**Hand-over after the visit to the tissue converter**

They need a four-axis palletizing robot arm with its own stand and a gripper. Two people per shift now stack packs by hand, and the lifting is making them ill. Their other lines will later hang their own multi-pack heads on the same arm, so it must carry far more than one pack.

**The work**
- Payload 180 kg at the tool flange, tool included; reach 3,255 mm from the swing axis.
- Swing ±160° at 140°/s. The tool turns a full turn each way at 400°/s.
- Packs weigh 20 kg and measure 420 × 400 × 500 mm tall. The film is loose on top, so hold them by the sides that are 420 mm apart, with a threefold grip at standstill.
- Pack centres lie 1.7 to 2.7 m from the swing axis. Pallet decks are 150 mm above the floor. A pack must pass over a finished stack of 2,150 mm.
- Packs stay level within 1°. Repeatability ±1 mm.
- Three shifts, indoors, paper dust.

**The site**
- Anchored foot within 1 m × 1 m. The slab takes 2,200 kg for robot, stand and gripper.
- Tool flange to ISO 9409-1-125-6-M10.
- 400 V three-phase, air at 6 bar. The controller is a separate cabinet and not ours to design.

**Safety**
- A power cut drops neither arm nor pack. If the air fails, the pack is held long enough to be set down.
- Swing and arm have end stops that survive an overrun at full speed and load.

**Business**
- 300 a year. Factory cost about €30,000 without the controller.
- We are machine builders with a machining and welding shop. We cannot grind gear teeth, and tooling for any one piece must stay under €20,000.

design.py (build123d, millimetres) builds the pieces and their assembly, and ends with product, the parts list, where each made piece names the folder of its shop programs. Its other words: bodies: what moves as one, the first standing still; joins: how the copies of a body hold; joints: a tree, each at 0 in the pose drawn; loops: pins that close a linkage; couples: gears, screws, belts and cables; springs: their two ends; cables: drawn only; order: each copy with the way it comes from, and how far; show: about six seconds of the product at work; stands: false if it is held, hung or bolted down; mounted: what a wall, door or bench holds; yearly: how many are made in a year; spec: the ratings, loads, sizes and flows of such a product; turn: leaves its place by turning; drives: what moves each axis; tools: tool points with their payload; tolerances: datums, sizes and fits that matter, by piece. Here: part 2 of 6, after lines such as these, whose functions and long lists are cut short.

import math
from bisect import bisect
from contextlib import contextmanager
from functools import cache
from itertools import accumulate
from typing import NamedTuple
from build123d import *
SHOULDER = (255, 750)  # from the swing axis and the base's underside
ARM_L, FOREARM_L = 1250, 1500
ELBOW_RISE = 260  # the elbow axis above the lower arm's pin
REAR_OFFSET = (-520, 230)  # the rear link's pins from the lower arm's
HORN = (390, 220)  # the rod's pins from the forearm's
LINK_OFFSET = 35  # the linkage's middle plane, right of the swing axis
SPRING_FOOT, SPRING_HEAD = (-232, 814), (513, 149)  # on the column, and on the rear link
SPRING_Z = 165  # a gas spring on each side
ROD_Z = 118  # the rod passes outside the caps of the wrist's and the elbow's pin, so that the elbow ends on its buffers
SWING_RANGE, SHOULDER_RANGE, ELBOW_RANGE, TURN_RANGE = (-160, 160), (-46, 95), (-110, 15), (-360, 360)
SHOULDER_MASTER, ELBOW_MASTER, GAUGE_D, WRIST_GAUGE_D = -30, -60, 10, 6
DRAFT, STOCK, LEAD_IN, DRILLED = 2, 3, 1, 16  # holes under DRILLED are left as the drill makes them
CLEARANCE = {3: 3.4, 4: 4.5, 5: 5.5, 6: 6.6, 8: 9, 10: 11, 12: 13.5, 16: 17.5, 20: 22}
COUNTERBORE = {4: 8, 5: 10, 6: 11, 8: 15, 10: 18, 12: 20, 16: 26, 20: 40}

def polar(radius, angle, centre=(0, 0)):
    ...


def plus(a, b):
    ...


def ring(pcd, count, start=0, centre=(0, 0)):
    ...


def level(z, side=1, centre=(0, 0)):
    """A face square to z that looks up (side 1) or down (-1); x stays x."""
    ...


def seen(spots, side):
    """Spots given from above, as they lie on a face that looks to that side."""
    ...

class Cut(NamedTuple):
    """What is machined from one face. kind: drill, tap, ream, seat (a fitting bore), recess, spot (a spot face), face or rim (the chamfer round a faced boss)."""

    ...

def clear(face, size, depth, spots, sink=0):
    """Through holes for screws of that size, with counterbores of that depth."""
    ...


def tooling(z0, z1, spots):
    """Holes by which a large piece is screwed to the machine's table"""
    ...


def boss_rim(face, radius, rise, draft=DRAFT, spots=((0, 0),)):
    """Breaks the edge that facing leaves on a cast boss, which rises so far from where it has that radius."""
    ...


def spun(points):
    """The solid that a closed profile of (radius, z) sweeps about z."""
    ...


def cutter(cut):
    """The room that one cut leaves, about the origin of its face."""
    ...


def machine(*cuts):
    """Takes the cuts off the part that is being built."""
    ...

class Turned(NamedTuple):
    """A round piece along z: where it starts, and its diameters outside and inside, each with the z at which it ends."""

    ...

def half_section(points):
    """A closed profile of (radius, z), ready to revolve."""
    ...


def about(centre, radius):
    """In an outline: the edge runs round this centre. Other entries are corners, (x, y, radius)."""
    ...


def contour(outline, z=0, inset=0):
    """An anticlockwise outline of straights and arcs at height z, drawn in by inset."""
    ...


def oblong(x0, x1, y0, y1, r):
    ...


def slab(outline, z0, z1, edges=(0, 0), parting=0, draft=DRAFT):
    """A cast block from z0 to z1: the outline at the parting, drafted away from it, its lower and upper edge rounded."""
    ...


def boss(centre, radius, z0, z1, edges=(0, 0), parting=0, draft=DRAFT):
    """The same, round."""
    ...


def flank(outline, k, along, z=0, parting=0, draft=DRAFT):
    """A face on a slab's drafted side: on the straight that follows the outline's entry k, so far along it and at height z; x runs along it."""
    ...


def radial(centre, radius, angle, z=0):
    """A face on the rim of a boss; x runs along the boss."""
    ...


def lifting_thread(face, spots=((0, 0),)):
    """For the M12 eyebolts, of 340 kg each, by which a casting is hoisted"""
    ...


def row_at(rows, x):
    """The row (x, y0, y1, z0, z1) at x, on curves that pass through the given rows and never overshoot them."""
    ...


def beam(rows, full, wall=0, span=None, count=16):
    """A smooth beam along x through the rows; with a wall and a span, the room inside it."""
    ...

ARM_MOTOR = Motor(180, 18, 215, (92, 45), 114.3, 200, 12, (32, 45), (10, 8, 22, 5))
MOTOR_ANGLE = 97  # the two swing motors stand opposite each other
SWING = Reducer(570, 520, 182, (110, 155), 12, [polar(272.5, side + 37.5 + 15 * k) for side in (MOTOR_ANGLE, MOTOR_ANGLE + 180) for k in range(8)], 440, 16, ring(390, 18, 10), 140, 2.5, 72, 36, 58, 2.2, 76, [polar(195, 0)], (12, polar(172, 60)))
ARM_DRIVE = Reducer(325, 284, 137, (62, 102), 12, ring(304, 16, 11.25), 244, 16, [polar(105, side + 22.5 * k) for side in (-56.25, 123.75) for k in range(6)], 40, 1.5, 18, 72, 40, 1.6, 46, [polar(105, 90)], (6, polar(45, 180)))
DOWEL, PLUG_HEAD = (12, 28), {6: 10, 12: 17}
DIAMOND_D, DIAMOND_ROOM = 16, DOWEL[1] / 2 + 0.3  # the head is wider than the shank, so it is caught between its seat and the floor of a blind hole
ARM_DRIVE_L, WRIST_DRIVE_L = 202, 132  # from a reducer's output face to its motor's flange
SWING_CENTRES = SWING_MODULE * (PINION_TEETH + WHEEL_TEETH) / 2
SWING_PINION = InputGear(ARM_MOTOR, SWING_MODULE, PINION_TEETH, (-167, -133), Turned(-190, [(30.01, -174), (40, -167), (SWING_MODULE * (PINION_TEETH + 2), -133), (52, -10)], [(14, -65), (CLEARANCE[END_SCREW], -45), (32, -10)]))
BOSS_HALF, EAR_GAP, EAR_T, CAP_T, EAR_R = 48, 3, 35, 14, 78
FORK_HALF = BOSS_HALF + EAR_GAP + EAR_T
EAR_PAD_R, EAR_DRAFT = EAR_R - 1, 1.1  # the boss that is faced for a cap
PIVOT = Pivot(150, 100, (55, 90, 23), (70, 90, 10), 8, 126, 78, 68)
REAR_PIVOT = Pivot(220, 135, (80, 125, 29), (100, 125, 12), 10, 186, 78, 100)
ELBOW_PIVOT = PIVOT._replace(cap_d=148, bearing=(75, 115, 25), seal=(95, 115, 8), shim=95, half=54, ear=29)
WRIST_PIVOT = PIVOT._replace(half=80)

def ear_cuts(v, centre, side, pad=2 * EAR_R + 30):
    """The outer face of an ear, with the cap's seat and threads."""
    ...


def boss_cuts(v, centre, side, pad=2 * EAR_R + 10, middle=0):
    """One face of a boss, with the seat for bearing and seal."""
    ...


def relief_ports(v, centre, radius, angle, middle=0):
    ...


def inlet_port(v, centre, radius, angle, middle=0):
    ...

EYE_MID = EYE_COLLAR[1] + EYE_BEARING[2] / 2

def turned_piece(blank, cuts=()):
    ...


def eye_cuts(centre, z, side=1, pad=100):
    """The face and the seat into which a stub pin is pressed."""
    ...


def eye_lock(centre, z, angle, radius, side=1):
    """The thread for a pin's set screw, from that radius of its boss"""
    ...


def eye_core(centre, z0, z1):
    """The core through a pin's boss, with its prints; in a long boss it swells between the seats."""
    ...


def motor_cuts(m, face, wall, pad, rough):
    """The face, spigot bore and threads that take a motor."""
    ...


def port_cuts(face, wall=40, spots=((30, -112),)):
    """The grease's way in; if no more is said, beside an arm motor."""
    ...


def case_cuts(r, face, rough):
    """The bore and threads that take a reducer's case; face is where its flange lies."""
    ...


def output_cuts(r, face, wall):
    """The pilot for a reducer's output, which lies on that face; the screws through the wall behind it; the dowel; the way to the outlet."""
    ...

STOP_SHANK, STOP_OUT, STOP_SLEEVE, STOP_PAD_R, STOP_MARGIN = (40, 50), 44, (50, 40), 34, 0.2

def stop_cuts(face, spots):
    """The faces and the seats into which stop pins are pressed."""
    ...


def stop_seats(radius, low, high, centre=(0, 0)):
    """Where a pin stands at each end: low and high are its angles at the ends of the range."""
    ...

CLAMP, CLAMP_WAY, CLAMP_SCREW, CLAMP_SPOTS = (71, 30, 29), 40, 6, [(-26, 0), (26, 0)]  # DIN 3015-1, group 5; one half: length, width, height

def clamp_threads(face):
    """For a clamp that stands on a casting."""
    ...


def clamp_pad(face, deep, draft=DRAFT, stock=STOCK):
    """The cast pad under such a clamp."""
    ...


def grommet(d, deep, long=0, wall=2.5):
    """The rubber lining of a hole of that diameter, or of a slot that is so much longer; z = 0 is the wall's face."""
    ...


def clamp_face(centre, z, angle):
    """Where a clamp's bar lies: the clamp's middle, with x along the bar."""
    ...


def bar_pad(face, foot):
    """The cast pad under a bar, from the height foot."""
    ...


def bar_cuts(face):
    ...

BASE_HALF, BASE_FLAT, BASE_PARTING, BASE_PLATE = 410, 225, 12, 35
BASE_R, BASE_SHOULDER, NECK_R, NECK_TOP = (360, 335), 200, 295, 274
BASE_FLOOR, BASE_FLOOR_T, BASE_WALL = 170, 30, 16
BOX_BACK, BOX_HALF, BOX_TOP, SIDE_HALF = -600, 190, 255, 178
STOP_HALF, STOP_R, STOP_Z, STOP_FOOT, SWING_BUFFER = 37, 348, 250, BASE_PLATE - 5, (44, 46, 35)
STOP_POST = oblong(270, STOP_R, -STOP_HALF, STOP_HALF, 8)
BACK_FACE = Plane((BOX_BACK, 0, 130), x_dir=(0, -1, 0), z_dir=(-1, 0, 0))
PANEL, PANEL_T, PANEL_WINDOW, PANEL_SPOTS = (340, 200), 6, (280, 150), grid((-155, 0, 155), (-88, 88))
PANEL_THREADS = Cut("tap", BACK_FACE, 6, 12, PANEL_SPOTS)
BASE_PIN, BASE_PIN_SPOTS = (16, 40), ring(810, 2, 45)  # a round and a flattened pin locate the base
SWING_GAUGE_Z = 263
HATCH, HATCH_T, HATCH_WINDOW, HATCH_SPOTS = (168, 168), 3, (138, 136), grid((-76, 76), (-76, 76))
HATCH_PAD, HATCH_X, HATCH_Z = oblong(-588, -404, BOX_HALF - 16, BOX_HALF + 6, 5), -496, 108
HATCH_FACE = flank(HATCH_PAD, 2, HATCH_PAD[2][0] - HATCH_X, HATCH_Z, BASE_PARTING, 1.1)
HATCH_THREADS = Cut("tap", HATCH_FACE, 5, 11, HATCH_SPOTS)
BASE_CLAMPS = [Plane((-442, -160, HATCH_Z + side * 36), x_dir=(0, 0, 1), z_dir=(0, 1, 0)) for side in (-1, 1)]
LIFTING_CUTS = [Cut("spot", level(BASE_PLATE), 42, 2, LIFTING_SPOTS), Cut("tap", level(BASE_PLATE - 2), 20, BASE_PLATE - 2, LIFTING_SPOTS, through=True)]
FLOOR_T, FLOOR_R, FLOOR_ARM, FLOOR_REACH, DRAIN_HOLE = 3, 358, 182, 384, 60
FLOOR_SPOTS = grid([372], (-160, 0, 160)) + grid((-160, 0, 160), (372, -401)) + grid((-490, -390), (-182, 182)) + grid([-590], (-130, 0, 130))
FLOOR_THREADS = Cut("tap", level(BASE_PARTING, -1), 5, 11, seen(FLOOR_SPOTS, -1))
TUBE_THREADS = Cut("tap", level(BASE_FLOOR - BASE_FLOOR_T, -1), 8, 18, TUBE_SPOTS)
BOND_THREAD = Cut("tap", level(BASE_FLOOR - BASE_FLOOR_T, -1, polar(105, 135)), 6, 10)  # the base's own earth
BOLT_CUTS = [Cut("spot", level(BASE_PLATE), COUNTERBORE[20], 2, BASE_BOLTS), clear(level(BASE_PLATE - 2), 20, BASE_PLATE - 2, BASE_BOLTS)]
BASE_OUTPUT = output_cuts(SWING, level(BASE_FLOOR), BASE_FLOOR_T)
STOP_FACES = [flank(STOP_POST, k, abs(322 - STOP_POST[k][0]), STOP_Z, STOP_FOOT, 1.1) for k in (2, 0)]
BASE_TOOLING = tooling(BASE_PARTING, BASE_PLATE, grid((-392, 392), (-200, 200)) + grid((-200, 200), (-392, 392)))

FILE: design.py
BASE_CUTS = [
    *[Cut("face", Plane(polar(402, a), x_dir=polar(1, a + 90), z_dir=(0, 0, -1)), (232, 90), over=STOCK + 1) for a in (45, 135, 225, 315)],
    Cut("face", TUBE_THREADS.face, 230),
    Cut("seat", TUBE_THREADS.face, SWING.hollow, BASE_FLOOR_T + 1, rough=SWING.hollow - 12, through=True),
    TUBE_THREADS,
    BOND_THREAD,
    BASE_OUTPUT[1],
    Cut("face", level(BASE_FLOOR + 6), 480),
    BASE_OUTPUT[0]._replace(rough=SWING.hollow - 22),
    *BASE_OUTPUT[2:],
    *BOLT_CUTS,
    *LIFTING_CUTS,
    Cut("ream", level(0, -1), BASE_PIN[0], BASE_PLATE, seen(BASE_PIN_SPOTS, -1), through=True),
    Cut("ream", Plane((-NECK_R - 1, 0, SWING_GAUGE_Z), (0, 1, 0), (-1, 0, 0)), GAUGE_D, 12),
    *map(clamp_threads, BASE_CLAMPS),
    FLOOR_THREADS,
    PANEL_THREADS,
    HATCH_THREADS,
    *[Cut("tap", face, 8, 16) for face in STOP_FACES],
]


@cache
def base_body():
    h, f, (low, high) = BASE_HALF, BASE_FLAT, BASE_R
    with BuildPart() as p:
        add(slab([(x, y, 15) for x, y in ((h, -f), (h, f), (f, h), (-f, h), (-h, f), (-h, -f), (-f, -h), (f, -h))], BASE_PARTING, BASE_PLATE, (0, 3)))
        with BuildSketch(Plane.XZ) as cone:
            Polygon((0, 20), (low + 22, 20), (low + 21, BASE_PLATE - 1), (low, BASE_PLATE + 2), (high, BASE_SHOULDER), (NECK_R + 2, BASE_SHOULDER + 4), (NECK_R, NECK_TOP), (NECK_R - 20, NECK_TOP), (NECK_R - 25, BASE_FLOOR + 6), (244, BASE_FLOOR + 6), (236, BASE_FLOOR + 6 + STOCK), (0, BASE_FLOOR + 6 + STOCK), align=None)
            fillet([cone.vertices().sort_by_distance(v)[0] for v in ((low, BASE_PLATE + 2), (high, BASE_SHOULDER), (NECK_R + 2, BASE_SHOULDER + 4), (NECK_R - 25, BASE_FLOOR + 6))], 12)
        revolve(axis=Axis.Z)
        hub = Solid.make_cylinder(NECK_R - 10, 300)
        wings = [
            slab(oblong(-SIDE_HALF, SIDE_HALF, 2 - h, -200, 16), BASE_PARTING, BASE_SHOULDER - 3, (0, 8)),
            slab(oblong(BOX_BACK + 6, -200, -BOX_HALF + 2, BOX_HALF - 2, 18), BASE_PARTING, BASE_SHOULDER - 2, (0, 8)),
            slab(oblong(BOX_BACK - 1, -445, -BOX_HALF, BOX_HALF, 20), BASE_PARTING, BOX_TOP, (0, 10)),
            slab(oblong(230, STOP_R - 8, -119, 119, 18), STOP_FOOT, 222, (0, 4)),
            slab(STOP_POST, STOP_FOOT, NECK_TOP - 2, (0, 3), draft=1.1),
        ]
        add([wing.cut(hub) for wing in wings])
        add(slab(oblong(BOX_BACK - 12, BOX_BACK + 24, -PANEL[0] / 2 - 10, PANEL[0] / 2 + 10, 6), BASE_PARTING, 236, draft=1.1))
        add(slab(HATCH_PAD, BASE_PARTING, BASE_SHOULDER - 1, (0, 3), draft=1.1))
        add([slab(oblong(362, 442, -110, 110, 18), -STOCK, BASE_PARTING, parting=BASE_PARTING, draft=5).rotate(Axis.Z, a) for a in (45, 135, 225, 315)])
    return p.part


@cache
def base_cores():
    """The room under the reducer's floor and in the connector box"""
    w, top = BASE_WALL, BASE_FLOOR - BASE_FLOOR_T
    with BuildPart() as p:
        revolve(half_section([(0, -30), (BASE_R[0] - w + 2, -30), (BASE_R[0] - w + 4, BASE_PARTING), (BASE_R[1] - w + 5, 165), (BASE_R[1] - w - 8, 182), (294, 182), (272, 156), (225, 156), (215, top), (112, top), (108, top - STOCK), (65, top - STOCK), (62, 215), (0, 215)]), Axis.Z)
        hub = Solid.make_cylinder(NECK_R + 5, 300, level(0))
        add(slab(oblong(BOX_BACK + w + 4, -200, w - BOX_HALF, BOX_HALF - w, 20), -30, BASE_SHOULDER - w - 3, (0, 12), BASE_PARTING).cut(hub))
        add(slab(oblong(BOX_BACK + w + 2, -445 - w, w - BOX_HALF + 2, BOX_HALF - w - 2, 20), 100, BOX_TOP - w, (0, 12)))
        add(slab(oblong(w - SIDE_HALF, SIDE_HALF - w, w + 2 - BASE_HALF, -200, 20), -30, BASE_SHOULDER - w - 4, (0, 12), BASE_PARTING).cut(hub))
        add(slab(oblong(296, 326, -22, 22, 10), 140, 228, (0, 6)))
        add(slab(oblong(-80, 80, -19, 19, 8), -24, 0, (0, 2), 0, -DRAFT).moved(BASE_CLAMPS[0].location * Pos(36, 0)), mode=Mode.SUBTRACT)
        # the flat for the connector plate, and its window
        add(slab(oblong(BOX_BACK - 45, BOX_BACK + 30, -BOX_HALF - 8, BOX_HALF + 8, 8), -30, BOX_TOP + 10, parting=BASE_PARTING, draft=1.1).split(BACK_FACE))
        with BuildSketch(BACK_FACE.offset(5)):
            RectangleRounded(*PANEL_WINDOW, 12)
        extrude(amount=-40)
        # the hatch's window, and its print
        add(slab(oblong(HATCH_X - 80, HATCH_X + 80, BOX_HALF - 10, BOX_HALF + 45, 8), -30, HATCH_Z + 78, parting=BASE_PARTING, draft=1.1).split(HATCH_FACE))
        with BuildSketch(HATCH_FACE.offset(5)):
            RectangleRounded(*HATCH_WINDOW, 12)
        extrude(amount=-40)
    return [p.part]


def make_base():
    with BuildPart() as p:
        add(base_body())
        add(base_cores(), mode=Mode.SUBTRACT)
        machine(*BASE_CUTS, *BASE_TOOLING)
    return p.part


def make_base_cover():
    with BuildPart() as p:
        with BuildSketch():
            Circle(FLOOR_R)
            for x0, x1, y0, y1 in ((-400, FLOOR_REACH, -FLOOR_ARM, FLOOR_ARM), (-FLOOR_ARM, FLOOR_ARM, -BASE_HALF, FLOOR_REACH), (BOX_BACK + 1, -375, -BOX_HALF - 1, BOX_HALF + 1)):
                add(Face(contour(oblong(x0, x1, y0, y1, 8))))
            for d, spots in ((CLEARANCE[5], FLOOR_SPOTS), (DRAIN_HOLE, [SWING.outlet[1]])):
                with Locations(*spots):
                    Circle(d / 2, mode=Mode.SUBTRACT)
        extrude(amount=FLOOR_T)
    return p.part


# ---------------------------------------------------------------- turret drum (x to the arm's front, z from the base's underside)
DRUM_FOOT, DRUM_PARTING, DECK, DECK_T, PAD_TOP = 278, 410, 445, 32, 502
DRUM_R, DECK_R, PAD_HALF, PAD_CLEAR, PAD_ROOF = (300, 324), 334, 132, 134, 464
CASE_TOP = BASE_FLOOR + SWING.flange[1]
MOTOR_SPOTS = [polar(SWING_CENTRES, MOTOR_ANGLE + turn) for turn in (180, 0)]
PAD_FACES = [Plane((*spot, PAD_TOP), x_dir=(way, 0, 0), z_dir=(0, 0, 1)) for spot, way in zip(MOTOR_SPOTS, (1, -1))]
ADAPTER_T, ADAPTER_SPIGOT, PINION_BEARING = 46, 140, (30, 62, 16)
PINION_SEAT = PINION_BEARING[2] + 1.5  # the motor locates the pinion, so the bearing under it floats
PINION_FLOOR = PAD_TOP + ADAPTER_T + SWING_PINION.blank.outer[0][1]
TUBE_D, TUBE_SEAL = 120, (120, 150, 12)
COLUMN_SPOTS = [(x, -LINK_OFFSET - z) for x, z in ((-225, 160), (-163, 160), (-123, 160), (160, 100), (205, 100), (255, 70), (-260, -165), (-205, -165), (-135, -165), (45, -165))]
COLUMN_DOWELS = [(-168, -LINK_OFFSET + 165), (292, -LINK_OFFSET)]
DRUM_SCREWS = clear(level(DECK), SWING.case_screw, DECK - CASE_TOP, SWING.case_spots, 20)
COLUMN_THREADS = Cut("tap", level(DECK), 16, 20, COLUMN_SPOTS)
DECK_DOWELS = Cut("ream", level(DECK), DOWEL[0], 16, COLUMN_DOWELS)  # for a round dowel and a diamond pin
DRUM_CUTS = [
    Cut("recess", level(DRUM_FOOT, -1), SWING.flange_d + 4, CASE_TOP - DRUM_FOOT - STOCK - 1, rough=SWING.flange_d - 8),
    Cut("recess", level(CASE_TOP - STOCK - 1, -1), SWING.flange_d + 4, STOCK + 1, rough=SWING.body_d - 16),
    Cut("seat", level(CASE_TOP, -1), SWING.body_d, 25, rough=SWING.body_d - 16),
    *[Cut("face", face, 2 * PAD_HALF - 4) for face in PAD_FACES],
    *[Cut("seat", face, ADAPTER_SPIGOT, 12, rough=ADAPTER_SPIGOT - 14) for face in PAD_FACES],
    *[Cut("tap", face, ARM_MOTOR.screw, 30, ARM_MOTOR.spots()) for face in PAD_FACES],
    *[Cut("face", face.offset(PINION_FLOOR - PAD_TOP), 92) for face in PAD_FACES],
    *[Cut("seat", face.offset(PINION_FLOOR - PAD_TOP), PINION_BEARING[1], PINION_SEAT) for face in PAD_FACES],
    *[Cut("recess", face.offset(PINION_FLOOR - PAD_TOP - PINION_SEAT), 50, 2) for face in PAD_FACES],
    Cut("seat", level(DECK), TUBE_SEAL[1], TUBE_SEAL[2], rough=130),
    DRUM_SCREWS,
    COLUMN_THREADS,
    lifting_thread(level(DECK), ring(360, 3, MOTOR_ANGLE + 30)),
    DECK_DOWELS,
    Cut("ream", Plane((-375, 0, SWING_GAUGE_Z), (0, 1, 0), (-1, 0, 0)), GAUGE_D, 66, through=True),
]
DECK_TAPER = 2
DECK_EDGE_R = DECK_R - DECK_TAPER * (DECK - DRUM_PARTING) / (DECK + STOCK - DRUM_PARTING)
DRUM_TOOLING = tooling(DRUM_PARTING, PAD_TOP + STOCK, [tuple(face.from_local_coords((x, -112, 0)))[:2] for face in PAD_FACES for x in (-112, 112)])
# The swing's gears run at up to 18 m/s, so its gearbox holds oil (ISO VG 150), filled until the wheel dips. Filler and breather are in the deck, the drain under the reducer
OIL_PORTS = Cut("tap", level(DECK), SWING.outlet[0], DECK_T, [(-160, 174), (160, -176)], through=True)


def motor_pad(face, z0, z1, edges, grow=0):
    half = PAD_HALF + grow
    return slab([(-half, -half, 34 + grow), (half, -half, 34 + grow), about((0, 0), half + 1)], z0, z1, edges, DRUM_PARTING).moved(face.offset(-PAD_TOP).location)


@cache
def drum_body():
    with BuildPart() as p:
        with BuildSketch(Plane.XZ) as side:
            Polygon((0, DRUM_FOOT), (DRUM_R[0], DRUM_FOOT), (DRUM_R[1] - 4, 350), (DRUM_R[1], DRUM_PARTING), (DECK_R, DRUM_PARTING), (DECK_R - DECK_TAPER, DECK + STOCK), (0, DECK + STOCK), align=None)
            fillet(side.vertices().sort_by_distance((DRUM_R[1] - 4, 350))[0], 200)
        revolve(axis=Axis.Z)
        add([motor_pad(face, DRUM_PARTING, PAD_TOP + STOCK, (0, 2)) for face in PAD_FACES])
        add([boss(spot, PAD_HALF - 6, 340, DRUM_PARTING, (14, 0), DRUM_PARTING, 30) for spot in MOTOR_SPOTS])
        add([boss(polar(SWING_CENTRES + 55, MOTOR_ANGLE + side), 22, 331, 342, (4, 0), DRUM_PARTING, 15) for side in (0, 180)])  # a nub under each of those bulges
        # the lug that meets the base's stop
        add(slab(oblong(-378, -305, -27, 27, 12), 238, DECK - 2, (5, 5), DRUM_PARTING))
    return p.part


@cache
def drum_cores():
    """The room for the reducer's case, the wheel and the pinions"""
    flange, bore, roof = SWING.flange_d / 2 - 2, SWING.body_d / 2, DECK - DECK_T
    with BuildPart() as p:
        revolve(half_section([(0, DRUM_FOOT - 35), (flange - 2, DRUM_FOOT - 35), (flange, DRUM_FOOT), (flange - 1, CASE_TOP - STOCK), (bore - 4, CASE_TOP - STOCK), (bore - 4, CASE_TOP + 22), (bore, CASE_TOP + 30), (bore, roof - 2), (bore - 2, roof), (67, roof), (65, DECK + 35), (0, DECK + 35)]), Axis.Z)
        add([boss(spot, ADAPTER_SPIGOT / 2 - 3, DRUM_PARTING, PAD_TOP + 35, (0, 0), DRUM_PARTING, 1.1) for spot in MOTOR_SPOTS])
        add([boss(spot, 104, PINION_FLOOR + STOCK, PAD_ROOF, (16, 8), DRUM_PARTING) for spot in MOTOR_SPOTS])
        add([boss(spot, 26, PINION_FLOOR - PINION_SEAT + STOCK, PINION_FLOOR + 10, (3, 0), DRUM_PARTING) for spot in MOTOR_SPOTS])
        add([slab(oblong(-108, 108, -108, 0, 40), DRUM_PARTING + 18, PAD_ROOF - 2, (8, 8)).moved(face.offset(-PAD_TOP).location) for face in PAD_FACES])
        # bays between the screws' pillars
        bay = slab([(240, -9, 5), (302, -21, 10), (302, 21, 10), (240, 9, 5)], CASE_TOP + 28, roof - 6, (6, 6), CASE_TOP + 28, 1.1)
        add([bay.rotate(Axis.Z, MOTOR_ANGLE + side + 30 + 15 * k) for side in (0, 180) for k in range(9)])
    return [p.part]


def deck_land():
    """The deck is faced all over, up to the motor pads."""
    with BuildSketch(Plane.XY.offset(DECK)) as land:
        Circle(DECK_R + 4)
        with Locations(*[face.offset(-PAD_TOP).location for face in PAD_FACES]):
            Circle(PAD_CLEAR, mode=Mode.SUBTRACT)
            Rectangle(2 * PAD_CLEAR, PAD_CLEAR, align=(Align.CENTER, Align.MAX), mode=Mode.SUBTRACT)
    return land.sketch


def make_turret_drum():
    with BuildPart() as p:
        add(drum_body())
        add(drum_cores(), mode=Mode.SUBTRACT)
        extrude(deck_land(), STOCK + 1, dir=(0, 0, 1), mode=Mode.SUBTRACT)
        add(cutter(boss_rim(level(DECK), DECK_EDGE_R, 0)).moved(Pos(0, 0, DECK)).intersect(Solid.extrude(deck_land().face().moved(Pos(0, 0, 1)), (0, 0, -STOCK))), mode=Mode.SUBTRACT)
        machine(*DRUM_CUTS, OIL_PORTS, *DRUM_TOOLING)
    return p.part


# ---------------------------------------------------------------- turret column (x to the front, y up from the base's underside)
REAR_FOOT = plus(SHOULDER, REAR_OFFSET)
HUB_SEAT = 10  # the shoulder reducer's output face
CHEEK_Z, CHEEK_T, FOOT_TOP, COLUMN_HALF, COLUMN_WALL = -BOSS_HALF - EAR_GAP, 44, 470, 118, 15
FOOT_R, REAR_PAD_R, MOTOR_PAD_R, BARREL_FOOT = 330, 111, 140, CHEEK_Z - 5
CASE_FACE = level(HUB_SEAT - ARM_DRIVE.flange[1], 1, SHOULDER)
SHOULDER_MOTOR_FACE = level(HUB_SEAT - ARM_DRIVE_L, -1, SHOULDER)
SPRING_SEAT = SPRING_Z - EYE_MID
COLUMN_CLAMP = clamp_face((-282, 705), 156, 180)
WINDOW_AT, WINDOW_R, WINDOW_LONG, COLUMN_BACK = (-164, 575), 42, 28, -140
CABLE_WINDOW = [about(plus(WINDOW_AT, (side * WINDOW_LONG / 2, 0)), WINDOW_R) for side in (-1, 1)]
MOTOR_CLAMP = level(COLUMN_BACK - 8, -1, (WINDOW_AT[0], 660))  # over the left window
# The harness hangs down the swing axis from two clamps on a pad under the column's roof. They are staggered to fit between the walls,
# with their screws toward the open foot
ROOF_PAD, ROOF_PAD_HALF, ROOF_STAGGER = Plane((-140, 828, 0), x_dir=(0, 0, 1), z_dir=(0, -1, 0)), 35, (28, -16)
ROOF_CLAMPS = [Plane(ROOF_PAD.location * Pos(side * Vector(ROOF_STAGGER))) for side in (1, -1)]
SHOULDER_STOP_R, SHOULDER_STOPS = 229, (-34, -20)  # the pins in the lower arm's back, and their angles on it; they meet the cheek's horns
SHOULDER_GAUGE = (205, 133)  # radius, and angle on the cheek
COLUMN_LOCKS = [eye_lock(SPRING_FOOT, SPRING_SEAT, 200, 46, side) for side in (1, -1)]
FOOT_FACE = Plane((0, DECK, -LINK_OFFSET), x_dir=(1, 0, 0), z_dir=(0, -1, 0))
LEDGE_Y, LEDGE_R, LEDGES = 464, 10, [(-282, -95, 145), (144, 325, 54), (-330, 62, -150)]  # milled for the screws' heads: from x, to x, outward from z
FOOT_DOWELS = [Cut("ream", FOOT_FACE, DOWEL[0], FOOT_TOP + 4 - DECK, seen(COLUMN_DOWELS[:1], -1), through=True), Cut("ream", FOOT_FACE, DIAMOND_D, DIAMOND_ROOM, seen(COLUMN_DOWELS[1:], -1), point=0.59)]
FOOT_SCREWS = clear(Plane((0, LEDGE_Y, -LINK_OFFSET), x_dir=(1, 0, 0), z_dir=(0, 1, 0)), 16, LEDGE_Y - DECK, COLUMN_SPOTS)
COLUMN_TOOLING = tooling(CHEEK_Z - CHEEK_T, CHEEK_Z, [(425, 550), (372, 540), (65, 610), (45, 850), (122, 930)])
COLUMN_HEAD = [(-262, 700, 20), (20, 700, 20), (8, 860, 120), (-78, 932, 30), (-150, 925, 20), about(REAR_FOOT, 114), (-305, 850, 150)]
COLUMN_CHEEK = [(0, 455, 12), (305, 455, 12), (335, 500, 30), (455, 535, 12), (405, 615, 20), about(SHOULDER, 190), (158, 921, 15), (125, 960, 12), (55, 890, 50), (-40, 900, 12)]
CHEEK_BOX, CHEEK_BOX_Z, CHEEK_BLEND = [(90, 440, 12), (335, 440, 12), (270, 513, 90), (70, 545, 12)], (-130, 45), 50
COLUMN_CUTS = [
    *[lifting_thread(face) for face in (*(flank(COLUMN_HEAD, 3, 36, side * 66, CHEEK_Z, 1.5) for side in (1, -1)), radial(SHOULDER, 175.5, 90, -140))],
    Cut("face", FOOT_FACE, (670, 440), over=7),
    *FOOT_DOWELS,
    clear(FOOT_FACE, 16, FOOT_TOP + 4 - DECK, seen(COLUMN_SPOTS, -1)),
    Cut("recess", level(CHEEK_Z, 1, SHOULDER), ARM_DRIVE.flange_d + 3, CHEEK_Z - CASE_FACE.origin.Z, rough=ARM_DRIVE.body_d - 10),
    *case_cuts(ARM_DRIVE, CASE_FACE, ARM_DRIVE.body_d - 16),
    *motor_cuts(ARM_MOTOR, SHOULDER_MOTOR_FACE, 33, 290, 102),
    *port_cuts(SHOULDER_MOTOR_FACE),
    *[cut for side in (1, -1) for cut in ear_cuts(REAR_PIVOT, REAR_FOOT, side, pad=230) + eye_cuts(SPRING_FOOT, SPRING_SEAT, side)],
    *[boss_rim(level(side * FORK_HALF, side, REAR_FOOT), REAR_PAD_R, FORK_HALF - side * CHEEK_Z, EAR_DRAFT) for side in (1, -1)],
    boss_rim(SHOULDER_MOTOR_FACE, MOTOR_PAD_R, BARREL_FOOT - SHOULDER_MOTOR_FACE.origin.Z),
    *COLUMN_LOCKS,
    *bar_cuts(COLUMN_CLAMP),
    Cut("face", MOTOR_CLAMP, 90),
    *map(clamp_threads, (MOTOR_CLAMP, *ROOF_CLAMPS)),
    Cut("recess", level(CHEEK_Z), STOP_SLEEVE[0], CHEEK_T, stop_seats(SHOULDER_STOP_R, *(90 - end + pin for end, pin in zip(SHOULDER_RANGE[::-1], SHOULDER_STOPS)), SHOULDER), through=True),
    Cut("ream", level(CHEEK_Z), GAUGE_D, CHEEK_T, [polar(*SHOULDER_GAUGE, SHOULDER)], through=True),
]


def cheek_box():
    """The box under the cheek. Each start of the swing bends the cheek over it, so it runs out to the cheek's toe and is blended into its face"""
    with BuildPart() as p:
        with BuildSketch(level(CHEEK_Z, 1, SHOULDER)):
            Circle(2 * FOOT_R)
        extrude(amount=-CHEEK_T)
        add(slab(CHEEK_BOX, *CHEEK_BOX_Z, (6, 6), CHEEK_Z))
        face = p.faces().filter_by(Plane.XY).filter_by_position(Axis.Z, CHEEK_Z - 1, CHEEK_Z + 1)[0]
        fillet(face.inner_wires()[0].edges(), CHEEK_BLEND)
        add(slab(COLUMN_CHEEK, *CHEEK_BOX_Z, parting=CHEEK_Z), mode=Mode.INTERSECT)
    return p.part


@cache
def column_body():
    part = dict(parting=CHEEK_Z)
    with BuildPart() as p:
        # foot, lower and upper box, and the ears for the rear link
        add(slab(oblong(-340, 340, DECK - 5.9, FOOT_TOP + 3, 8), -190, 180, (0, 0), CHEEK_Z, 1.1))
        add(Solid.make_cylinder(FOOT_R, 80, Plane((0, DECK - 20, CHEEK_Z), z_dir=(0, 1, 0))), mode=Mode.INTERSECT)
        add(slab(oblong(-102, 340, DECK - 20, FOOT_TOP + 20, 8), 128, 190, parting=190), mode=Mode.SUBTRACT)
        add(slab([(-272, 455, 14), (135, 455, 14), (48, 590, 150), (30, 752, 40), (-272, 752, 40), (-258, 590, 300)], COLUMN_BACK, COLUMN_HALF, (6, 6), draft=1.5, **part))
        add(slab(COLUMN_HEAD, -FORK_HALF + 4, FORK_HALF - 4, (8, 8), draft=1.5, **part))
        add(boss(REAR_FOOT, REAR_PAD_R, -FORK_HALF - STOCK, FORK_HALF + STOCK, (2, 2), draft=EAR_DRAFT, **part))
        add(boss(SPRING_FOOT, 48, -SPRING_SEAT - STOCK, SPRING_SEAT + STOCK, (2, 2), **part))
        # the cheek with its two horns, and the barrel that holds the reducer
        add(slab(COLUMN_CHEEK, CHEEK_Z - CHEEK_T, CHEEK_Z, (6, 0), **part))
        add(boss(SHOULDER, 178, SHOULDER_MOTOR_FACE.origin.Z + 2, BARREL_FOOT, (28, 0), **part))
        add(boss(SHOULDER, MOTOR_PAD_R, SHOULDER_MOTOR_FACE.origin.Z - STOCK, BARREL_FOOT, (2, 0), **part))
        add(cheek_box())
        add([bar_pad(COLUMN_CLAMP, COLUMN_HALF - 5), clamp_pad(MOTOR_CLAMP, 12)])
    return p.part

@cache
def column_cores():
    w, x, y = COLUMN_WALL, *REAR_FOOT
    with BuildPart() as inside:
        add(slab([(-250, 400, 20), (100, 400, 20), (95, 480, 40), (32, 580, 140), (14, 735, 30), (-254, 735, 30), (-242, 590, 280)], COLUMN_BACK + w, COLUMN_HALF - w, (12, 12), CHEEK_Z, 1.5))
        add(slab([(-243, 690, 20), (-4, 690, 20), (-10, 842, 30), (-282, 842, 14)], w - FORK_HALF + 4, FORK_HALF - 4 - w, (10, 10), CHEEK_Z, 1.5))
        add(slab(oblong(-FORK_HALF, FORK_HALF, -ROOF_PAD_HALF, ROOF_PAD_HALF, 8), -20, 0, (0, 3), 0, -30).moved(ROOF_PAD.location), mode=Mode.SUBTRACT)
        add(slab([(40, 400, 12), (272, 400, 12), (270, 494, 30), (40, 531, 12)], -114, 29, (8, 8), CHEEK_Z))
        add(eye_core(SPRING_FOOT, -SPRING_SEAT - STOCK, SPRING_SEAT + STOCK))
        add(slab(CABLE_WINDOW, -175, COLUMN_HALF + 35, parting=CHEEK_Z))
    with BuildPart() as fork:
        add(slab([(-420, 860, 20), (60, 860, 20), (60, 1130, 20), (-420, 1130, 20)], CHEEK_Z, -CHEEK_Z, (0, 0), CHEEK_Z, 1.5))
        add(boss((x, y), REAR_PIVOT.spigot / 2 - 4, -FORK_HALF - 35, FORK_HALF + 35, parting=CHEEK_Z, draft=1.1))
    face, back = CASE_FACE.origin.Z, SHOULDER_MOTOR_FACE.origin.Z
    flange, bore = ARM_DRIVE.flange_d / 2 - 2, ARM_DRIVE.body_d / 2 - 4
    barrel = spun([(0, CHEEK_Z + 40), (flange - 2, CHEEK_Z + 40), (flange, CHEEK_Z), (flange - 2, face + STOCK), (bore, face + STOCK), (bore - 2, back + 40), (bore - 10, back + 32), (54, back + 32), (51, back - 35), (0, back - 35)])
    return [inside.part, fork.part, barrel.moved(Pos(*SHOULDER))]


def window_grommet(z):
    """For the window in the wall whose face lies at z; the core's draft narrows it."""
    narrower = (abs(z - CHEEK_Z) - COLUMN_WALL / 2) * math.tan(math.radians(DRAFT))
    return grommet(2 * (WINDOW_R - narrower), COLUMN_WALL, WINDOW_LONG)


def make_turret_column():
    with BuildPart() as p:
        add(column_body())
        add(column_cores(), mode=Mode.SUBTRACT)
        machine(*COLUMN_CUTS, *COLUMN_TOOLING)
        for x0, x1, z in LEDGES:
            with BuildSketch(Plane.XY.offset(z)):
                with Locations(((x0 + x1) / 2, LEDGE_Y + LEDGE_R)):
                    SlotCenterToCenter(x1 - x0, 2 * LEDGE_R)
            extrude(amount=math.copysign(80, z), mode=Mode.SUBTRACT)
    return p.part


# ---------------------------------------------------------------- lower arm (from the shoulder axis)
ARM_ROWS = [(0, -188, 180, -42, 108), (100, -226, 140, -42, 112), (200, -237, 86, -43, 112), (300, -229, 40, -46, 108), (400, -215, 10, -48, 102), (520, -198, -5, -50, 94), (800, -159, -2, -58, 82), (1000, -131, 16, -67, 77), (1200, -92, 50, -75, 75)]
ARM_FULL, ARM_WALL, HUB_R, HUB_BACK, HUB_FACE, HUB_WALL = 7, 11, 196, -46, 116, 34
HUB_TURN, DISH_R, LOBE, POST_R, POST_TOP = -12, 146, (122, 36), 24, 100
HUB_OUTPUT = output_cuts(ARM_DRIVE, level(HUB_SEAT, -1).rotated((0, 0, HUB_TURN)), HUB_WALL)
LOBE_CORE, PLUG_D, PLUG_SPOTS, PLUG_Z = 146, 60, [(400, -100), (860, -74)], -66
PLUG_BOSS_R, PLUG_BOSS_FOOT, STOP_POCKET_D = 48, -30, 34  # the last: cast into the stop pins' pad, which would else freeze last
POST_THREAD = Cut("tap", level(POST_TOP), 8, 18)
ARM_STOP_FACE, ARM_STOPS = level(HUB_BACK - 1, -1), [polar(SHOULDER_STOP_R, angle) for angle in SHOULDER_STOPS]
ARM_GAUGE = polar(SHOULDER_GAUGE[0], SHOULDER_GAUGE[1] - 90 + SHOULDER_MASTER)
# Two prints on the parting keep the long core from floating: one through the upper edge, plugged afterwards, and one into the fork's slot
PRINT_D, EDGE_PRINT_X, FORK_PRINT_Y = 44, 330, -42
EDGE_PRINT = Plane((EDGE_PRINT_X, row_at(ARM_ROWS, EDGE_PRINT_X)[2] - 3, 0), x_dir=(0, 0, 1), z_dir=(*polar(1, 72), 0))
ARM_CUTS = [
    Cut("face", level(HUB_SEAT - 6, -1), 276),
    *HUB_OUTPUT,
    Cut("face", level(POST_TOP), 2 * POST_R + 4),
    POST_THREAD,
    Cut("face", level(PLUG_Z, -1), 100, spots=seen(PLUG_SPOTS, -1)),
    Cut("seat", level(PLUG_Z, -1), PLUG_D, 10, seen(PLUG_SPOTS, -1), rough=48),
    *[cut for side in (1, -1) for cut in ear_cuts(ELBOW_PIVOT, (ARM_L, 0), side, pad=170)],
    *[boss_rim(level(side * FORK_HALF, side, (ARM_L, 0)), EAR_PAD_R, FORK_HALF, EAR_DRAFT) for side in (1, -1)],
    boss_rim(level(PLUG_Z, -1), PLUG_BOSS_R, PLUG_BOSS_FOOT - PLUG_Z, spots=seen(PLUG_SPOTS, -1)),
    *stop_cuts(ARM_STOP_FACE, seen(ARM_STOPS, -1)),
    Cut("face", ARM_STOP_FACE, 40, spots=seen([ARM_GAUGE], -1)),
    Cut("ream", ARM_STOP_FACE, GAUGE_D, 14, seen([ARM_GAUGE], -1)),
    lifting_thread(radial((0, 0), HUB_R - 0.5, 110, 20)),  # the other end hangs in a sling through its ears
]


def arm_pads():
    """For the stop pins and the gauge pin."""
    face = ARM_STOP_FACE.origin.Z
    return [slab([about(spot, STOP_PAD_R) for spot in ARM_STOPS], face - STOCK, face + STOP_SHANK[1] + 8, (2, 8)), boss(ARM_GAUGE, 17, face - STOCK, face + 24, (2, 6))]


def lobes(radius=LOBE[0]):
    return [polar(radius, HUB_TURN + turn) for turn in (90, 270)]


ARM_TOOLING = tooling(55, HUB_FACE, lobes(LOBE_CORE) + PLUG_SPOTS)


@cache
def arm_body():
    floor = HUB_SEAT + HUB_WALL
    with BuildPart() as p:
        add(beam(ARM_ROWS, ARM_FULL, count=20))
        with BuildSketch(Plane.XZ) as hub:
            Polygon((0, HUB_BACK), (HUB_R - 3, HUB_BACK), (HUB_R, 0), (HUB_R - 2, 35), (168, HUB_FACE), (0, HUB_FACE), align=None)
            fillet([hub.vertices().sort_by_distance(v)[0] for v in ((168, HUB_FACE), (HUB_R - 3, HUB_BACK))], 6)
        revolve(axis=Axis.Z)
        pocket = boss((0, 0), DISH_R, floor, HUB_FACE + 2, (8, 0), HUB_FACE + 2)
        keep = [slab([about(c, LOBE[1]), about((1.4 * c[0], 1.4 * c[1]), LOBE[1] + 16)], floor - 1, HUB_FACE + 5) for c in lobes()]
        add(pocket.cut(*keep, boss((0, 0), POST_R, floor - 1, POST_TOP + STOCK, (0, 2))), mode=Mode.SUBTRACT)
        add(slab([(1160, -103, 8), about((ARM_L, 0), EAR_R + 2), (1062, 28, 6), (1140, -14, 110)], 1 - FORK_HALF, FORK_HALF - 1, (5, 5)))
        add(boss((ARM_L, 0), EAR_PAD_R, -FORK_HALF - STOCK, FORK_HALF + STOCK, (2, 2), draft=EAR_DRAFT))
        add([boss(spot, PLUG_BOSS_R, PLUG_Z - STOCK, PLUG_BOSS_FOOT, (3, 0), PLUG_BOSS_FOOT) for spot in PLUG_SPOTS])
        add(arm_pads())
        mouth = ARM_STOP_FACE.origin.Z - STOCK - 1
        add([boss(spot, STOP_POCKET_D / 2, mouth, mouth + STOP_SHANK[1], (0, 4), mouth) for spot in ARM_STOPS], mode=Mode.SUBTRACT)
    return p.part


@cache
def arm_cores():
    """The hollow of the arm with its four prints, the fork's slot, and the skirt round the reducer"""
    with BuildPart() as hollow:
        add(beam(ARM_ROWS, ARM_FULL, ARM_WALL, (45, 1122), 18))
        add([boss((0, 0), 181, -60, 130, draft=6), *arm_pads()], mode=Mode.SUBTRACT)
        add([boss(spot, 27, PLUG_Z - 40, 0) for spot in PLUG_SPOTS])
        add([Solid.make_cylinder(PRINT_D / 2, 120, start) for start in (EDGE_PRINT.offset(-40), Plane((1090, FORK_PRINT_Y, 0), z_dir=(1, 0, 0)))])
        add(Solid.make_cylinder(PRINT_D / 2 + 6, 80, EDGE_PRINT))
    with BuildPart() as fork:
        add(slab([(1163, -150, 15), (1370, -150, 15), (1370, 120, 15), (1070, 120, 15), (1163, -5, 80)], -ELBOW_PIVOT.half - EAR_GAP, ELBOW_PIVOT.half + EAR_GAP, (8, 8)))
        add(boss((ARM_L, 0), PIVOT.spigot / 2 - 4, -FORK_HALF - 35, FORK_HALF + 35, draft=1.1))
    skirt = spun([(0, HUB_BACK - 35), (166, HUB_BACK - 35), (168, HUB_BACK), (166, -6), (156, HUB_SEAT - 6), (136, HUB_SEAT - 6), (130, HUB_SEAT - 6 - STOCK), (0, HUB_SEAT - 6 - STOCK)])
    return [hollow.part, fork.part.cut(hollow.part), skirt.fuse(*[boss(spot, 19, -20, HUB_FACE - 18, (0, 6)) for spot in lobes(LOBE_CORE)])]


def make_lower_arm():
    with BuildPart() as p:
        add(arm_body())
        add(arm_cores(), mode=Mode.SUBTRACT)
        machine(*ARM_CUTS, *ARM_TOOLING)
    return p.part


COVER_T, COVER_BOSS = 4, Turned(0, [(62, 12)], [(CLEARANCE[8], 4), (COUNTERBORE[8], 12)], 1)


def make_hub_cover():
    with BuildPart() as p:
        with BuildSketch():
            Circle(DISH_R - 3)
            for c in lobes():
                add(Face(contour([about(c, LOBE[1] + 1), about((1.4 * c[0], 1.4 * c[1]), LOBE[1] + 17)])), mode=Mode.SUBTRACT)
            Circle(CLEARANCE[8] / 2, mode=Mode.SUBTRACT)
        extrude(amount=COVER_T)
    return p.part


def make_cover_boss():
    return turned_piece(COVER_BOSS)


# ---------------------------------------------------------------- rear link (from its lower pin)
LINK_WEB, LINK_RIM, SHELF_Y, SHELF_X = 9, 44, 226, (290, 545)
LINK_OUTLINE = [about((0, 0), 98), (230, 2, 300), (560, 30, 1200), (980, -2, 900), about((ARM_L, 0), 70), (1090, 66, 400), (640, 224, 500), (150, 222, 250)]
LINK_POCKET = [(60, -40, 10), (226, 28, 280), (560, 58, 1200), (1075, 18, 10), (1092, 44, 8), (636, 200, 450), (158, 198, 200), (-5, 78, 10)]
SHELF_FACE = Plane((sum(SHELF_X) / 2, SHELF_Y, 0), x_dir=(1, 0, 0), z_dir=(0, 1, 0))
SHELF_SPOTS = [(-95, 0), (0, 0), (95, 0)]
SHELF_THREADS = Cut("tap", SHELF_FACE, 8, 14, SHELF_SPOTS)
LINK_CLAMP = clamp_face((1098, 72), FORK_HALF, 90)
LINK_TOOLING = tooling(-LINK_WEB, LINK_WEB, [(160, 60), (230, 160), (680, 150), (720, 75), (960, 58)])
LINK_LOCKS = [eye_lock(SPRING_HEAD, SPRING_SEAT, 270, 43, side) for side in (1, -1)]
LINK_RELIEF = relief_ports(REAR_PIVOT, (0, 0), 97, 200)
LINK_CUTS = [
    *[cut for side in (1, -1) for cut in boss_cuts(REAR_PIVOT, (0, 0), side, pad=200) + ear_cuts(PIVOT, (ARM_L, 0), side, pad=170) + eye_cuts(SPRING_HEAD, SPRING_SEAT, side)],
    *[boss_rim(level(side * FORK_HALF, side, (ARM_L, 0)), EAR_PAD_R, FORK_HALF, EAR_DRAFT) for side in (1, -1)],
    *LINK_LOCKS,
    *bar_cuts(LINK_CLAMP),
    Cut("face", SHELF_FACE, (SHELF_X[1] - SHELF_X[0] + 20, 80)),
    SHELF_THREADS,
    lifting_thread(SHELF_FACE, [(48, 0)]),
    *LINK_RELIEF,
]


@cache
def link_body():
    with BuildPart() as p:
        add(slab(LINK_OUTLINE, -LINK_RIM, LINK_RIM, (6, 6)))
        add([slab(LINK_POCKET, *sorted((side * LINK_WEB, side * (LINK_RIM + 1))), (8, 0)[::side], side * (LINK_RIM + 1)) for side in (1, -1)], mode=Mode.SUBTRACT)
        add(boss((0, 0), 95, -BOSS_HALF - STOCK, BOSS_HALF + STOCK, (2, 2)))
        add(slab([(985, -8, 10), (1100, -40, 300), about((ARM_L, 0), EAR_R + 1), (1125, 70, 10), (1095, 28, 90)], 3 - FORK_HALF, FORK_HALF - 3, (5, 5)))
        add(boss((ARM_L, 0), EAR_PAD_R, -FORK_HALF - STOCK, FORK_HALF + STOCK, (2, 2), draft=EAR_DRAFT))
        add(boss(SPRING_HEAD, 48, -SPRING_SEAT - STOCK, SPRING_SEAT + STOCK, (2, 2), draft=3))
        add(slab(oblong(SPRING_HEAD[0] - 34, SPRING_HEAD[0] + 34, SPRING_HEAD[1], SHELF_Y - 12, 8), 4 - LINK_RIM, LINK_RIM - 4, (3, 3)))
        add(slab(oblong(*SHELF_X, SHELF_Y - 22, SHELF_Y + STOCK + 1, 6), -30, 30, (3, 3)))
        add(bar_pad(LINK_CLAMP, 0))
    return p.part


@cache
def link_cores():
    with BuildPart() as fork:
        add(slab([(965, -110, 15), (1370, -120, 15), (1370, 120, 15), (1138, 120, 15), (1138, 30, 60)], -BOSS_HALF - EAR_GAP, BOSS_HALF + EAR_GAP, (5, 5)))
        add(boss((ARM_L, 0), PIVOT.spigot / 2 - 4, -FORK_HALF - 35, FORK_HALF + 35, draft=1.1))
    return [fork.part, boss((0, 0), REAR_PIVOT.bearing[1] / 2 - 6, -BOSS_HALF - 35, BOSS_HALF + 35, draft=1.1), eye_core(SPRING_HEAD, -SPRING_SEAT - STOCK, SPRING_SEAT + STOCK)]


def make_rear_link():
    with BuildPart() as p:
        add(link_body())
        add(link_cores(), mode=Mode.SUBTRACT)
        machine(*LINK_CUTS, *LINK_TOOLING)
    return p.part


# The bent bracket that takes the harness round the gas spring: a shelf on the link's back, and a leg that hangs outside the spring.
SHELF_T, SHELF_BEND, SHELF_OUT = 6, 7, 246
SHELF_CLAMP = clamp_face((126, 114), SHELF_OUT + SHELF_T, -22)
SHELF_LEG = [(SHELF_X[0] - 62, SHELF_Y - SHELF_BEND), (150, 150), (76, 150), (70, 118), (168, 78), (SHELF_X[0] + 10, SHELF_Y - SHELF_BEND - 16), (SHELF_X[0] + 10, SHELF_Y - SHELF_BEND)]
SHELF_TOP = [(SHELF_X[0] - 62, SHELF_OUT - SHELF_BEND), (SHELF_X[0] - 62, 190), (SHELF_X[0], -28), (SHELF_X[1], -28), (SHELF_X[1], 95), (SHELF_X[0] + 10, 215), (SHELF_X[0] + 10, SHELF_OUT - SHELF_BEND)]
SHELF_CLAMP_THREADS = Cut("tap", SHELF_CLAMP, CLAMP_SCREW, SHELF_T, CLAMP_SPOTS, through=True)


def make_cable_bracket():
    with BuildPart() as p:
        with BuildSketch(Plane.XZ.offset(-SHELF_Y)):
            Polygon(*SHELF_TOP, align=None)
            with Locations(*[(SHELF_FACE.origin.X + x, 0) for x, _ in SHELF_SPOTS]):
                Circle(CLEARANCE[8] / 2, mode=Mode.SUBTRACT)
        extrude(amount=SHELF_T, dir=(0, 1, 0))
        with BuildSketch(Plane.YZ.offset(SHELF_LEG[0][0])):
            with Locations((SHELF_Y - SHELF_BEND, SHELF_OUT - SHELF_BEND)):
                Circle(SHELF_BEND + SHELF_T)
                Circle(SHELF_BEND, mode=Mode.SUBTRACT)
                Rectangle(20, 20, align=Align.MIN, mode=Mode.INTERSECT)
        extrude(amount=SHELF_LEG[-1][0] - SHELF_LEG[0][0])
        with BuildSketch(Plane.XY.offset(SHELF_OUT)):
            Polygon(*SHELF_LEG, align=None)
        extrude(amount=SHELF_T, dir=(0, 0, 1))
        machine(SHELF_CLAMP_THREADS)
    return p.part


# ---------------------------------------------------------------- elbow bracket (from the elbow axis, upright)
ELBOW_PIN, REAR_HEAD = (0, -ELBOW_RISE), (REAR_OFFSET[0], REAR_OFFSET[1] - ELBOW_RISE)
BARREL_R, WELL_R, WELL_RIM, BRACKET_HALF = 176, 160, 98, 44
FOREARM_SEAT = -195  # the elbow reducer's output face
ELBOW_CASE_FACE = level(FOREARM_SEAT + ARM_DRIVE.flange[1], -1)
ELBOW_MOTOR_FACE = level(FOREARM_SEAT + ARM_DRIVE_L)
ROD_SEAT = ROD_Z - EYE_MID
BRACKET_OUTLINE = [about(ELBOW_PIN, 76), (125, -130, 60), (185, -40, 100), (200, 75, 170), (350, 160, 100), about(HORN, 42), (85, 178, 200), (-75, 205, 130), (-215, 62, 130), about(REAR_HEAD, 76), (-215, -108, 190), (-90, -225, 120)]
BRACKET_POCKETS = [
    [(150, 45, 6), (176, 45, 6), (190, 94, 60), (362, 192, 10), (348, 228, 10), (85, 160, 6)],
    [(-460, -86, 10), (-290, -88, 16), (-170, -22, 10), (-150, 42, 6), (-180, 66, 6), (-206, 42, 40), (-460, 26, 10)],
    [(-146, -126, 8), (-78, -210, 10), (-20, -230, 6), (-20, -150, 6)],
    [(20, -150, 6), (20, -230, 6), (56, -208, 10), (106, -122, 8)],
]
BRACKET_WINDOW = [(-250, -82, 8), (-162, -122, 8), (-182, -52, 8)]
BRACKET_CLAMP = clamp_face((-250, 122), BRACKET_HALF + 14, 90)
BRACKET_TOOLING = tooling(-16, 16, [(-410, -30), (-235, 5), (-88, -172), (195, 135), (315, 192)])
BRACKET_LOCK = eye_lock(HORN, ROD_SEAT, 45, 38)
# The elbow's stops: 1.5 degrees past each end of the range, a tail on the forearm meets a buffer behind the bracket. A laden overrun at full speed,
# 1.4 kJ, squeezes its 220 cm3 to half their length, with 105 kN at the last
TAIL_ANGLE, TAIL_SPREAD, TAIL_MARGIN = 164, 11.5, 1.5  # on the forearm; to each side
ELBOW_BUFFER, BUFFER_PLATE, BUFFER_R, BUFFER_Z = (68, 50, 76), 6, 212, -71
BUFFER_ANGLES = [end + TAIL_ANGLE + side * (TAIL_SPREAD + TAIL_MARGIN) for end, side in zip(ELBOW_RANGE, (-1, 1))]
LUG_FACE, LUG_DRAFT, LUG_ROOT, LUG_TIP = level(ELBOW_CASE_FACE.origin.Z - STOCK, -1), 1.5, 140, 248
LUG_FRONT = ELBOW_BUFFER[2] + BUFFER_Z * math.tan(math.radians(LUG_DRAFT))
LUG = [(LUG_ROOT, LUG_FRONT, 4), (LUG_TIP, LUG_FRONT, 4), (LUG_TIP, LUG_FRONT + 30, 12), (165, LUG_FRONT + 50, 20), (115, LUG_FRONT + 50, 4)]  # out along the buffer's face, back from it
LUGS = [[(*polar(side * back, angle + 90, polar(out, angle)), r) for out, back, r in LUG[::side]] for angle, side in zip(BUFFER_ANGLES, (-1, 1))]
BUFFER_FACES = [flank(LUGS[0], 3, LUG_TIP - BUFFER_R, BUFFER_Z, draft=LUG_DRAFT), flank(LUGS[1], 0, BUFFER_R - LUG_ROOT, BUFFER_Z, draft=LUG_DRAFT)]
ELBOW_GAUGE = (221, 12)  # radius, and angle on the bracket
ELBOW_BOSS_R = 77
BRACKET_RELIEFS = [relief_ports(ELBOW_PIVOT, ELBOW_PIN, ELBOW_BOSS_R - 1, -22), relief_ports(PIVOT, REAR_HEAD, 75, 150)]
ELBOW_INLET = inlet_port(ELBOW_PIVOT, ELBOW_PIN, ELBOW_BOSS_R, -22)
BRACKET_CUTS = [
    *[cut for side in (1, -1) for cut in boss_cuts(PIVOT, REAR_HEAD, side, pad=152) + boss_cuts(ELBOW_PIVOT, ELBOW_PIN, side, pad=158)],
    *[cut for port in (*BRACKET_RELIEFS, ELBOW_INLET) for cut in port],
    *[Cut("tap", face, 12, 22) for face in BUFFER_FACES],
    *[lifting_thread(flank(BRACKET_OUTLINE, k, along)) for k, along in ((6, 75), (8, 165))],
    Cut("ream", LUG_FACE, GAUGE_D, -LUG_FACE.origin.Z, seen([polar(*ELBOW_GAUGE)], -1), through=True),
    Cut("face", ELBOW_CASE_FACE, 2 * BARREL_R + 6),
    *case_cuts(ARM_DRIVE, ELBOW_CASE_FACE, ARM_DRIVE.body_d - 16),
    *motor_cuts(ARM_MOTOR, ELBOW_MOTOR_FACE, 33, 280, 102),
    *port_cuts(ELBOW_MOTOR_FACE),
    *eye_cuts(HORN, ROD_SEAT, pad=90),
    BRACKET_LOCK,
    *bar_cuts(BRACKET_CLAMP),
]


@cache
def bracket_body():
    back, floor = ELBOW_CASE_FACE.origin.Z, ELBOW_MOTOR_FACE.origin.Z
    with BuildPart() as p:
        add(slab(BRACKET_OUTLINE, -BRACKET_HALF, BRACKET_HALF, (6, 6)))
        add([slab(pocket, *sorted((side * 16, side * (BRACKET_HALF + 1))), (6, 0)[::side], side * (BRACKET_HALF + 1)) for pocket in BRACKET_POCKETS for side in (1, -1)], mode=Mode.SUBTRACT)
        add(slab(BRACKET_WINDOW, -BRACKET_HALF - 1, BRACKET_HALF + 1, draft=-DRAFT), mode=Mode.SUBTRACT)
        add(boss((0, 0), BARREL_R, back - STOCK, WELL_RIM, (0, 4), draft=1.5))
        add(spun([(0, floor + STOCK), (136, floor + STOCK), (140, floor - 1), (WELL_R - 12, floor - 1), (WELL_R - 4, floor + 8), (WELL_R, WELL_RIM + 1), (0, WELL_RIM + 1)]), mode=Mode.SUBTRACT)
        add([boss(centre, r, -v.half - STOCK, v.half + STOCK, (2, 2), draft=1.5) for centre, r, v in ((ELBOW_PIN, ELBOW_BOSS_R, ELBOW_PIVOT), (REAR_HEAD, 74, PIVOT))])
        add(boss(HORN, 40, -BRACKET_HALF - 1, ROD_SEAT + STOCK, (5, 2)))
        add(bar_pad(BRACKET_CLAMP, 0))
        add([slab(lug, LUG_FACE.origin.Z, 0, (3, 0), draft=LUG_DRAFT) for lug in LUGS])
    return p.part


@cache
def bracket_cores():
    back, floor, bore = ELBOW_CASE_FACE.origin.Z, ELBOW_MOTOR_FACE.origin.Z, ARM_DRIVE.body_d / 2 - 4
    barrel = spun([(0, back - 40), (bore - 2, back - 40), (bore, back - STOCK), (bore, back + 44), (bore + 12, back + 56), (bore + 12, floor - 39), (bore + 4, floor - 31), (53, floor - 31), (54, 0), (52, floor + 40), (0, floor + 40)])
    return [barrel, eye_core(HORN, -BRACKET_HALF - 1, ROD_SEAT + STOCK), *[boss(centre, v.bearing[1] / 2 - 6, -v.half - 30, v.half + 30, draft=1.1) for centre, v in ((ELBOW_PIN, ELBOW_PIVOT), (REAR_HEAD, PIVOT))]]


def make_elbow_bracket():
    with BuildPart() as p:
        add(bracket_body())
        add(bracket_cores(), mode=Mode.SUBTRACT)
        machine(*BRACKET_CUTS, *BRACKET_TOOLING)
    return p.part


# ---------------------------------------------------------------- forearm (from the elbow axis)
# It lies beside the bracket at its root and on the swing axis's plane at its tip, so its parting is tilted.
# Forearm, rod and wrist body leave the foundry heat-treated to T6, with a yield of 165 MPa at the least
FOREARM_IN, FOREARM_OUT, FOREARM_MID, TIP_Z, TIP_HALF = -107, -243, -175, -LINK_OFFSET, WRIST_PIVOT.half
FOREARM_TILT = math.degrees(math.atan2(TIP_Z - FOREARM_MID, FOREARM_L))
TILTED = Pos(0, 0, FOREARM_MID) * Rot(0, -FOREARM_TILT, 0)
FOREARM_ROWS = [(20, -160, 180, -60, 56), (130, -128, 203, -74, 51), (230, -70, 208, -82, 44), (380, -38, 196, -84, 32), (600, -32, 167, -75, 41), (800, -33, 138, -67, 47), (1100, -43, 101, -58, 52), (1400, -60, 72, -55, 55), (1500, -64, 66, -55, 55)]
# The swing's side load of 2.8 kN reverses at every start. So the wall grows toward the root, and each window has a rim inside:
# 44 MPa at the most, against an endurance of 55
FOREARM_WALLS, WINDOW_RIM = [18, 18, 17, 15, 13, 12, 11, 11, 11], (18, 26)  # at each row; the rim's width, and its depth from the outside
FOREARM_ROOM = [(x, y0 + w, y1 - w, z0 + w, z1 - w) for (x, y0, y1, z0, z1), w in zip(FOREARM_ROWS, FOREARM_WALLS)]
FOREARM_FULL, FOREARM_HUB_R, FOREARM_HUB_WALL = 7, 190, 26
FOREARM_WINDOWS = [((345, 88), (425, 84), 44, False), ((755, 54), (822, 48), 34, True), ((1090, 29), (1150, 24), 27, False)]  # ends, radius, through both sides
FOREARM_PADS = [[(378, 152), (426, 146), (402, 168)], [(424, 18), (378, 22), (400, 2)]]  # two lobed pads, for a customer's fittings
PAD_Z, PAD_R, PAD_NOTCH = FOREARM_IN + 16, 16, (401, 142, 12)
FOREARM_PILOT, FOREARM_HOLES, FOREARM_DOWELS, FOREARM_OUTLET = output_cuts(ARM_DRIVE, level(FOREARM_SEAT), FOREARM_HUB_WALL)
# Thick washers spread each screw's 130 kN to 126 MPa on the heat-treated casting. Friction then holds 24,500 N m, twice the drive's peak, before the dowel takes any.
THICK_WASHER = (40, 17, 6)
FOREARM_SCREWS = FOREARM_HOLES._replace(sink=(THICK_WASHER[0] + 2, 2))
FOREARM_GAUGE = polar(ELBOW_GAUGE[0], ELBOW_GAUGE[1] - ELBOW_MASTER)
TAIL_R, TAIL_TOP, TAIL_LEAN = (182, 250), -49, (9, 0)  # the last: how far the slanted draw sets it off at the buffers' height
TAIL_SLOT, TAIL_POCKET = oblong(201, 223, -24, 24, 9), [(196, -66, 9), (226, -48, 9), (226, 48, 9), (196, 66, 9)]  # they core out striker and buttress
TIP_RELIEF, TIP_INLET = relief_ports(WRIST_PIVOT, (FOREARM_L, 0), 74, 270, TIP_Z), inlet_port(WRIST_PIVOT, (FOREARM_L, 0), 76, 270, TIP_Z)
FOREARM_CLAMP = Plane((1260, 15, -122), x_dir=(0, 1, 0), z_dir=(0, 0, -1))  # where the harness leaves for the wrist
LID_R, LID_T, LID_SPOTS = 150, 6, ring(276, 6, 30)  # the cover on the left side
LID_THREADS = Cut("tap", level(FOREARM_OUT, -1), 6, 12, LID_SPOTS)
LID_CLAMP = Plane((40, 75, FOREARM_OUT - LID_T), x_dir=(0, 1, 0), z_dir=(0, 0, -1))
LID_CLAMP_THREADS = Cut("tap", level(LID_T), CLAMP_SCREW, LID_T, [(40, -75 + x) for x, _ in CLAMP_SPOTS], through=True)
FOREARM_TOOLING = tooling(-130, -100, FOREARM_WINDOWS[0][:2]) + tooling(-38, -10, FOREARM_WINDOWS[2][:2])
FOREARM_CUTS = [
    Cut("face", level(FOREARM_SEAT + 6), 284),
    FOREARM_PILOT,
    FOREARM_SCREWS,
    FOREARM_DOWELS,
    FOREARM_OUTLET,
    Cut("face", level(FOREARM_IN), 60, spots=[FOREARM_GAUGE]),
    Cut("ream", level(FOREARM_IN), GAUGE_D, 14, [FOREARM_GAUGE]),
    Cut("face", FOREARM_CLAMP, 90),
    clamp_threads(FOREARM_CLAMP),
    Cut("face", LID_THREADS.face, 2 * LID_R + 50),
    LID_THREADS,
    *[cut for side in (1, -1) for cut in boss_cuts(WRIST_PIVOT, (FOREARM_L, 0), side, 176, TIP_Z)],
    *TIP_RELIEF,
    *TIP_INLET,
    *[Cut("tap", level(PAD_Z), 8, 16, pad) for pad in FOREARM_PADS],
    Cut("tap", level(-63), 6, 9, [(708, 36), (712, 80)]),  # beside the through window, for a customer's cable guide
]


def between(shape, z0, z1):
    return shape.intersect(Solid.make_box(4000, 4000, z1 - z0, level(z0, centre=(-2000, -2000)))).solids()[0]
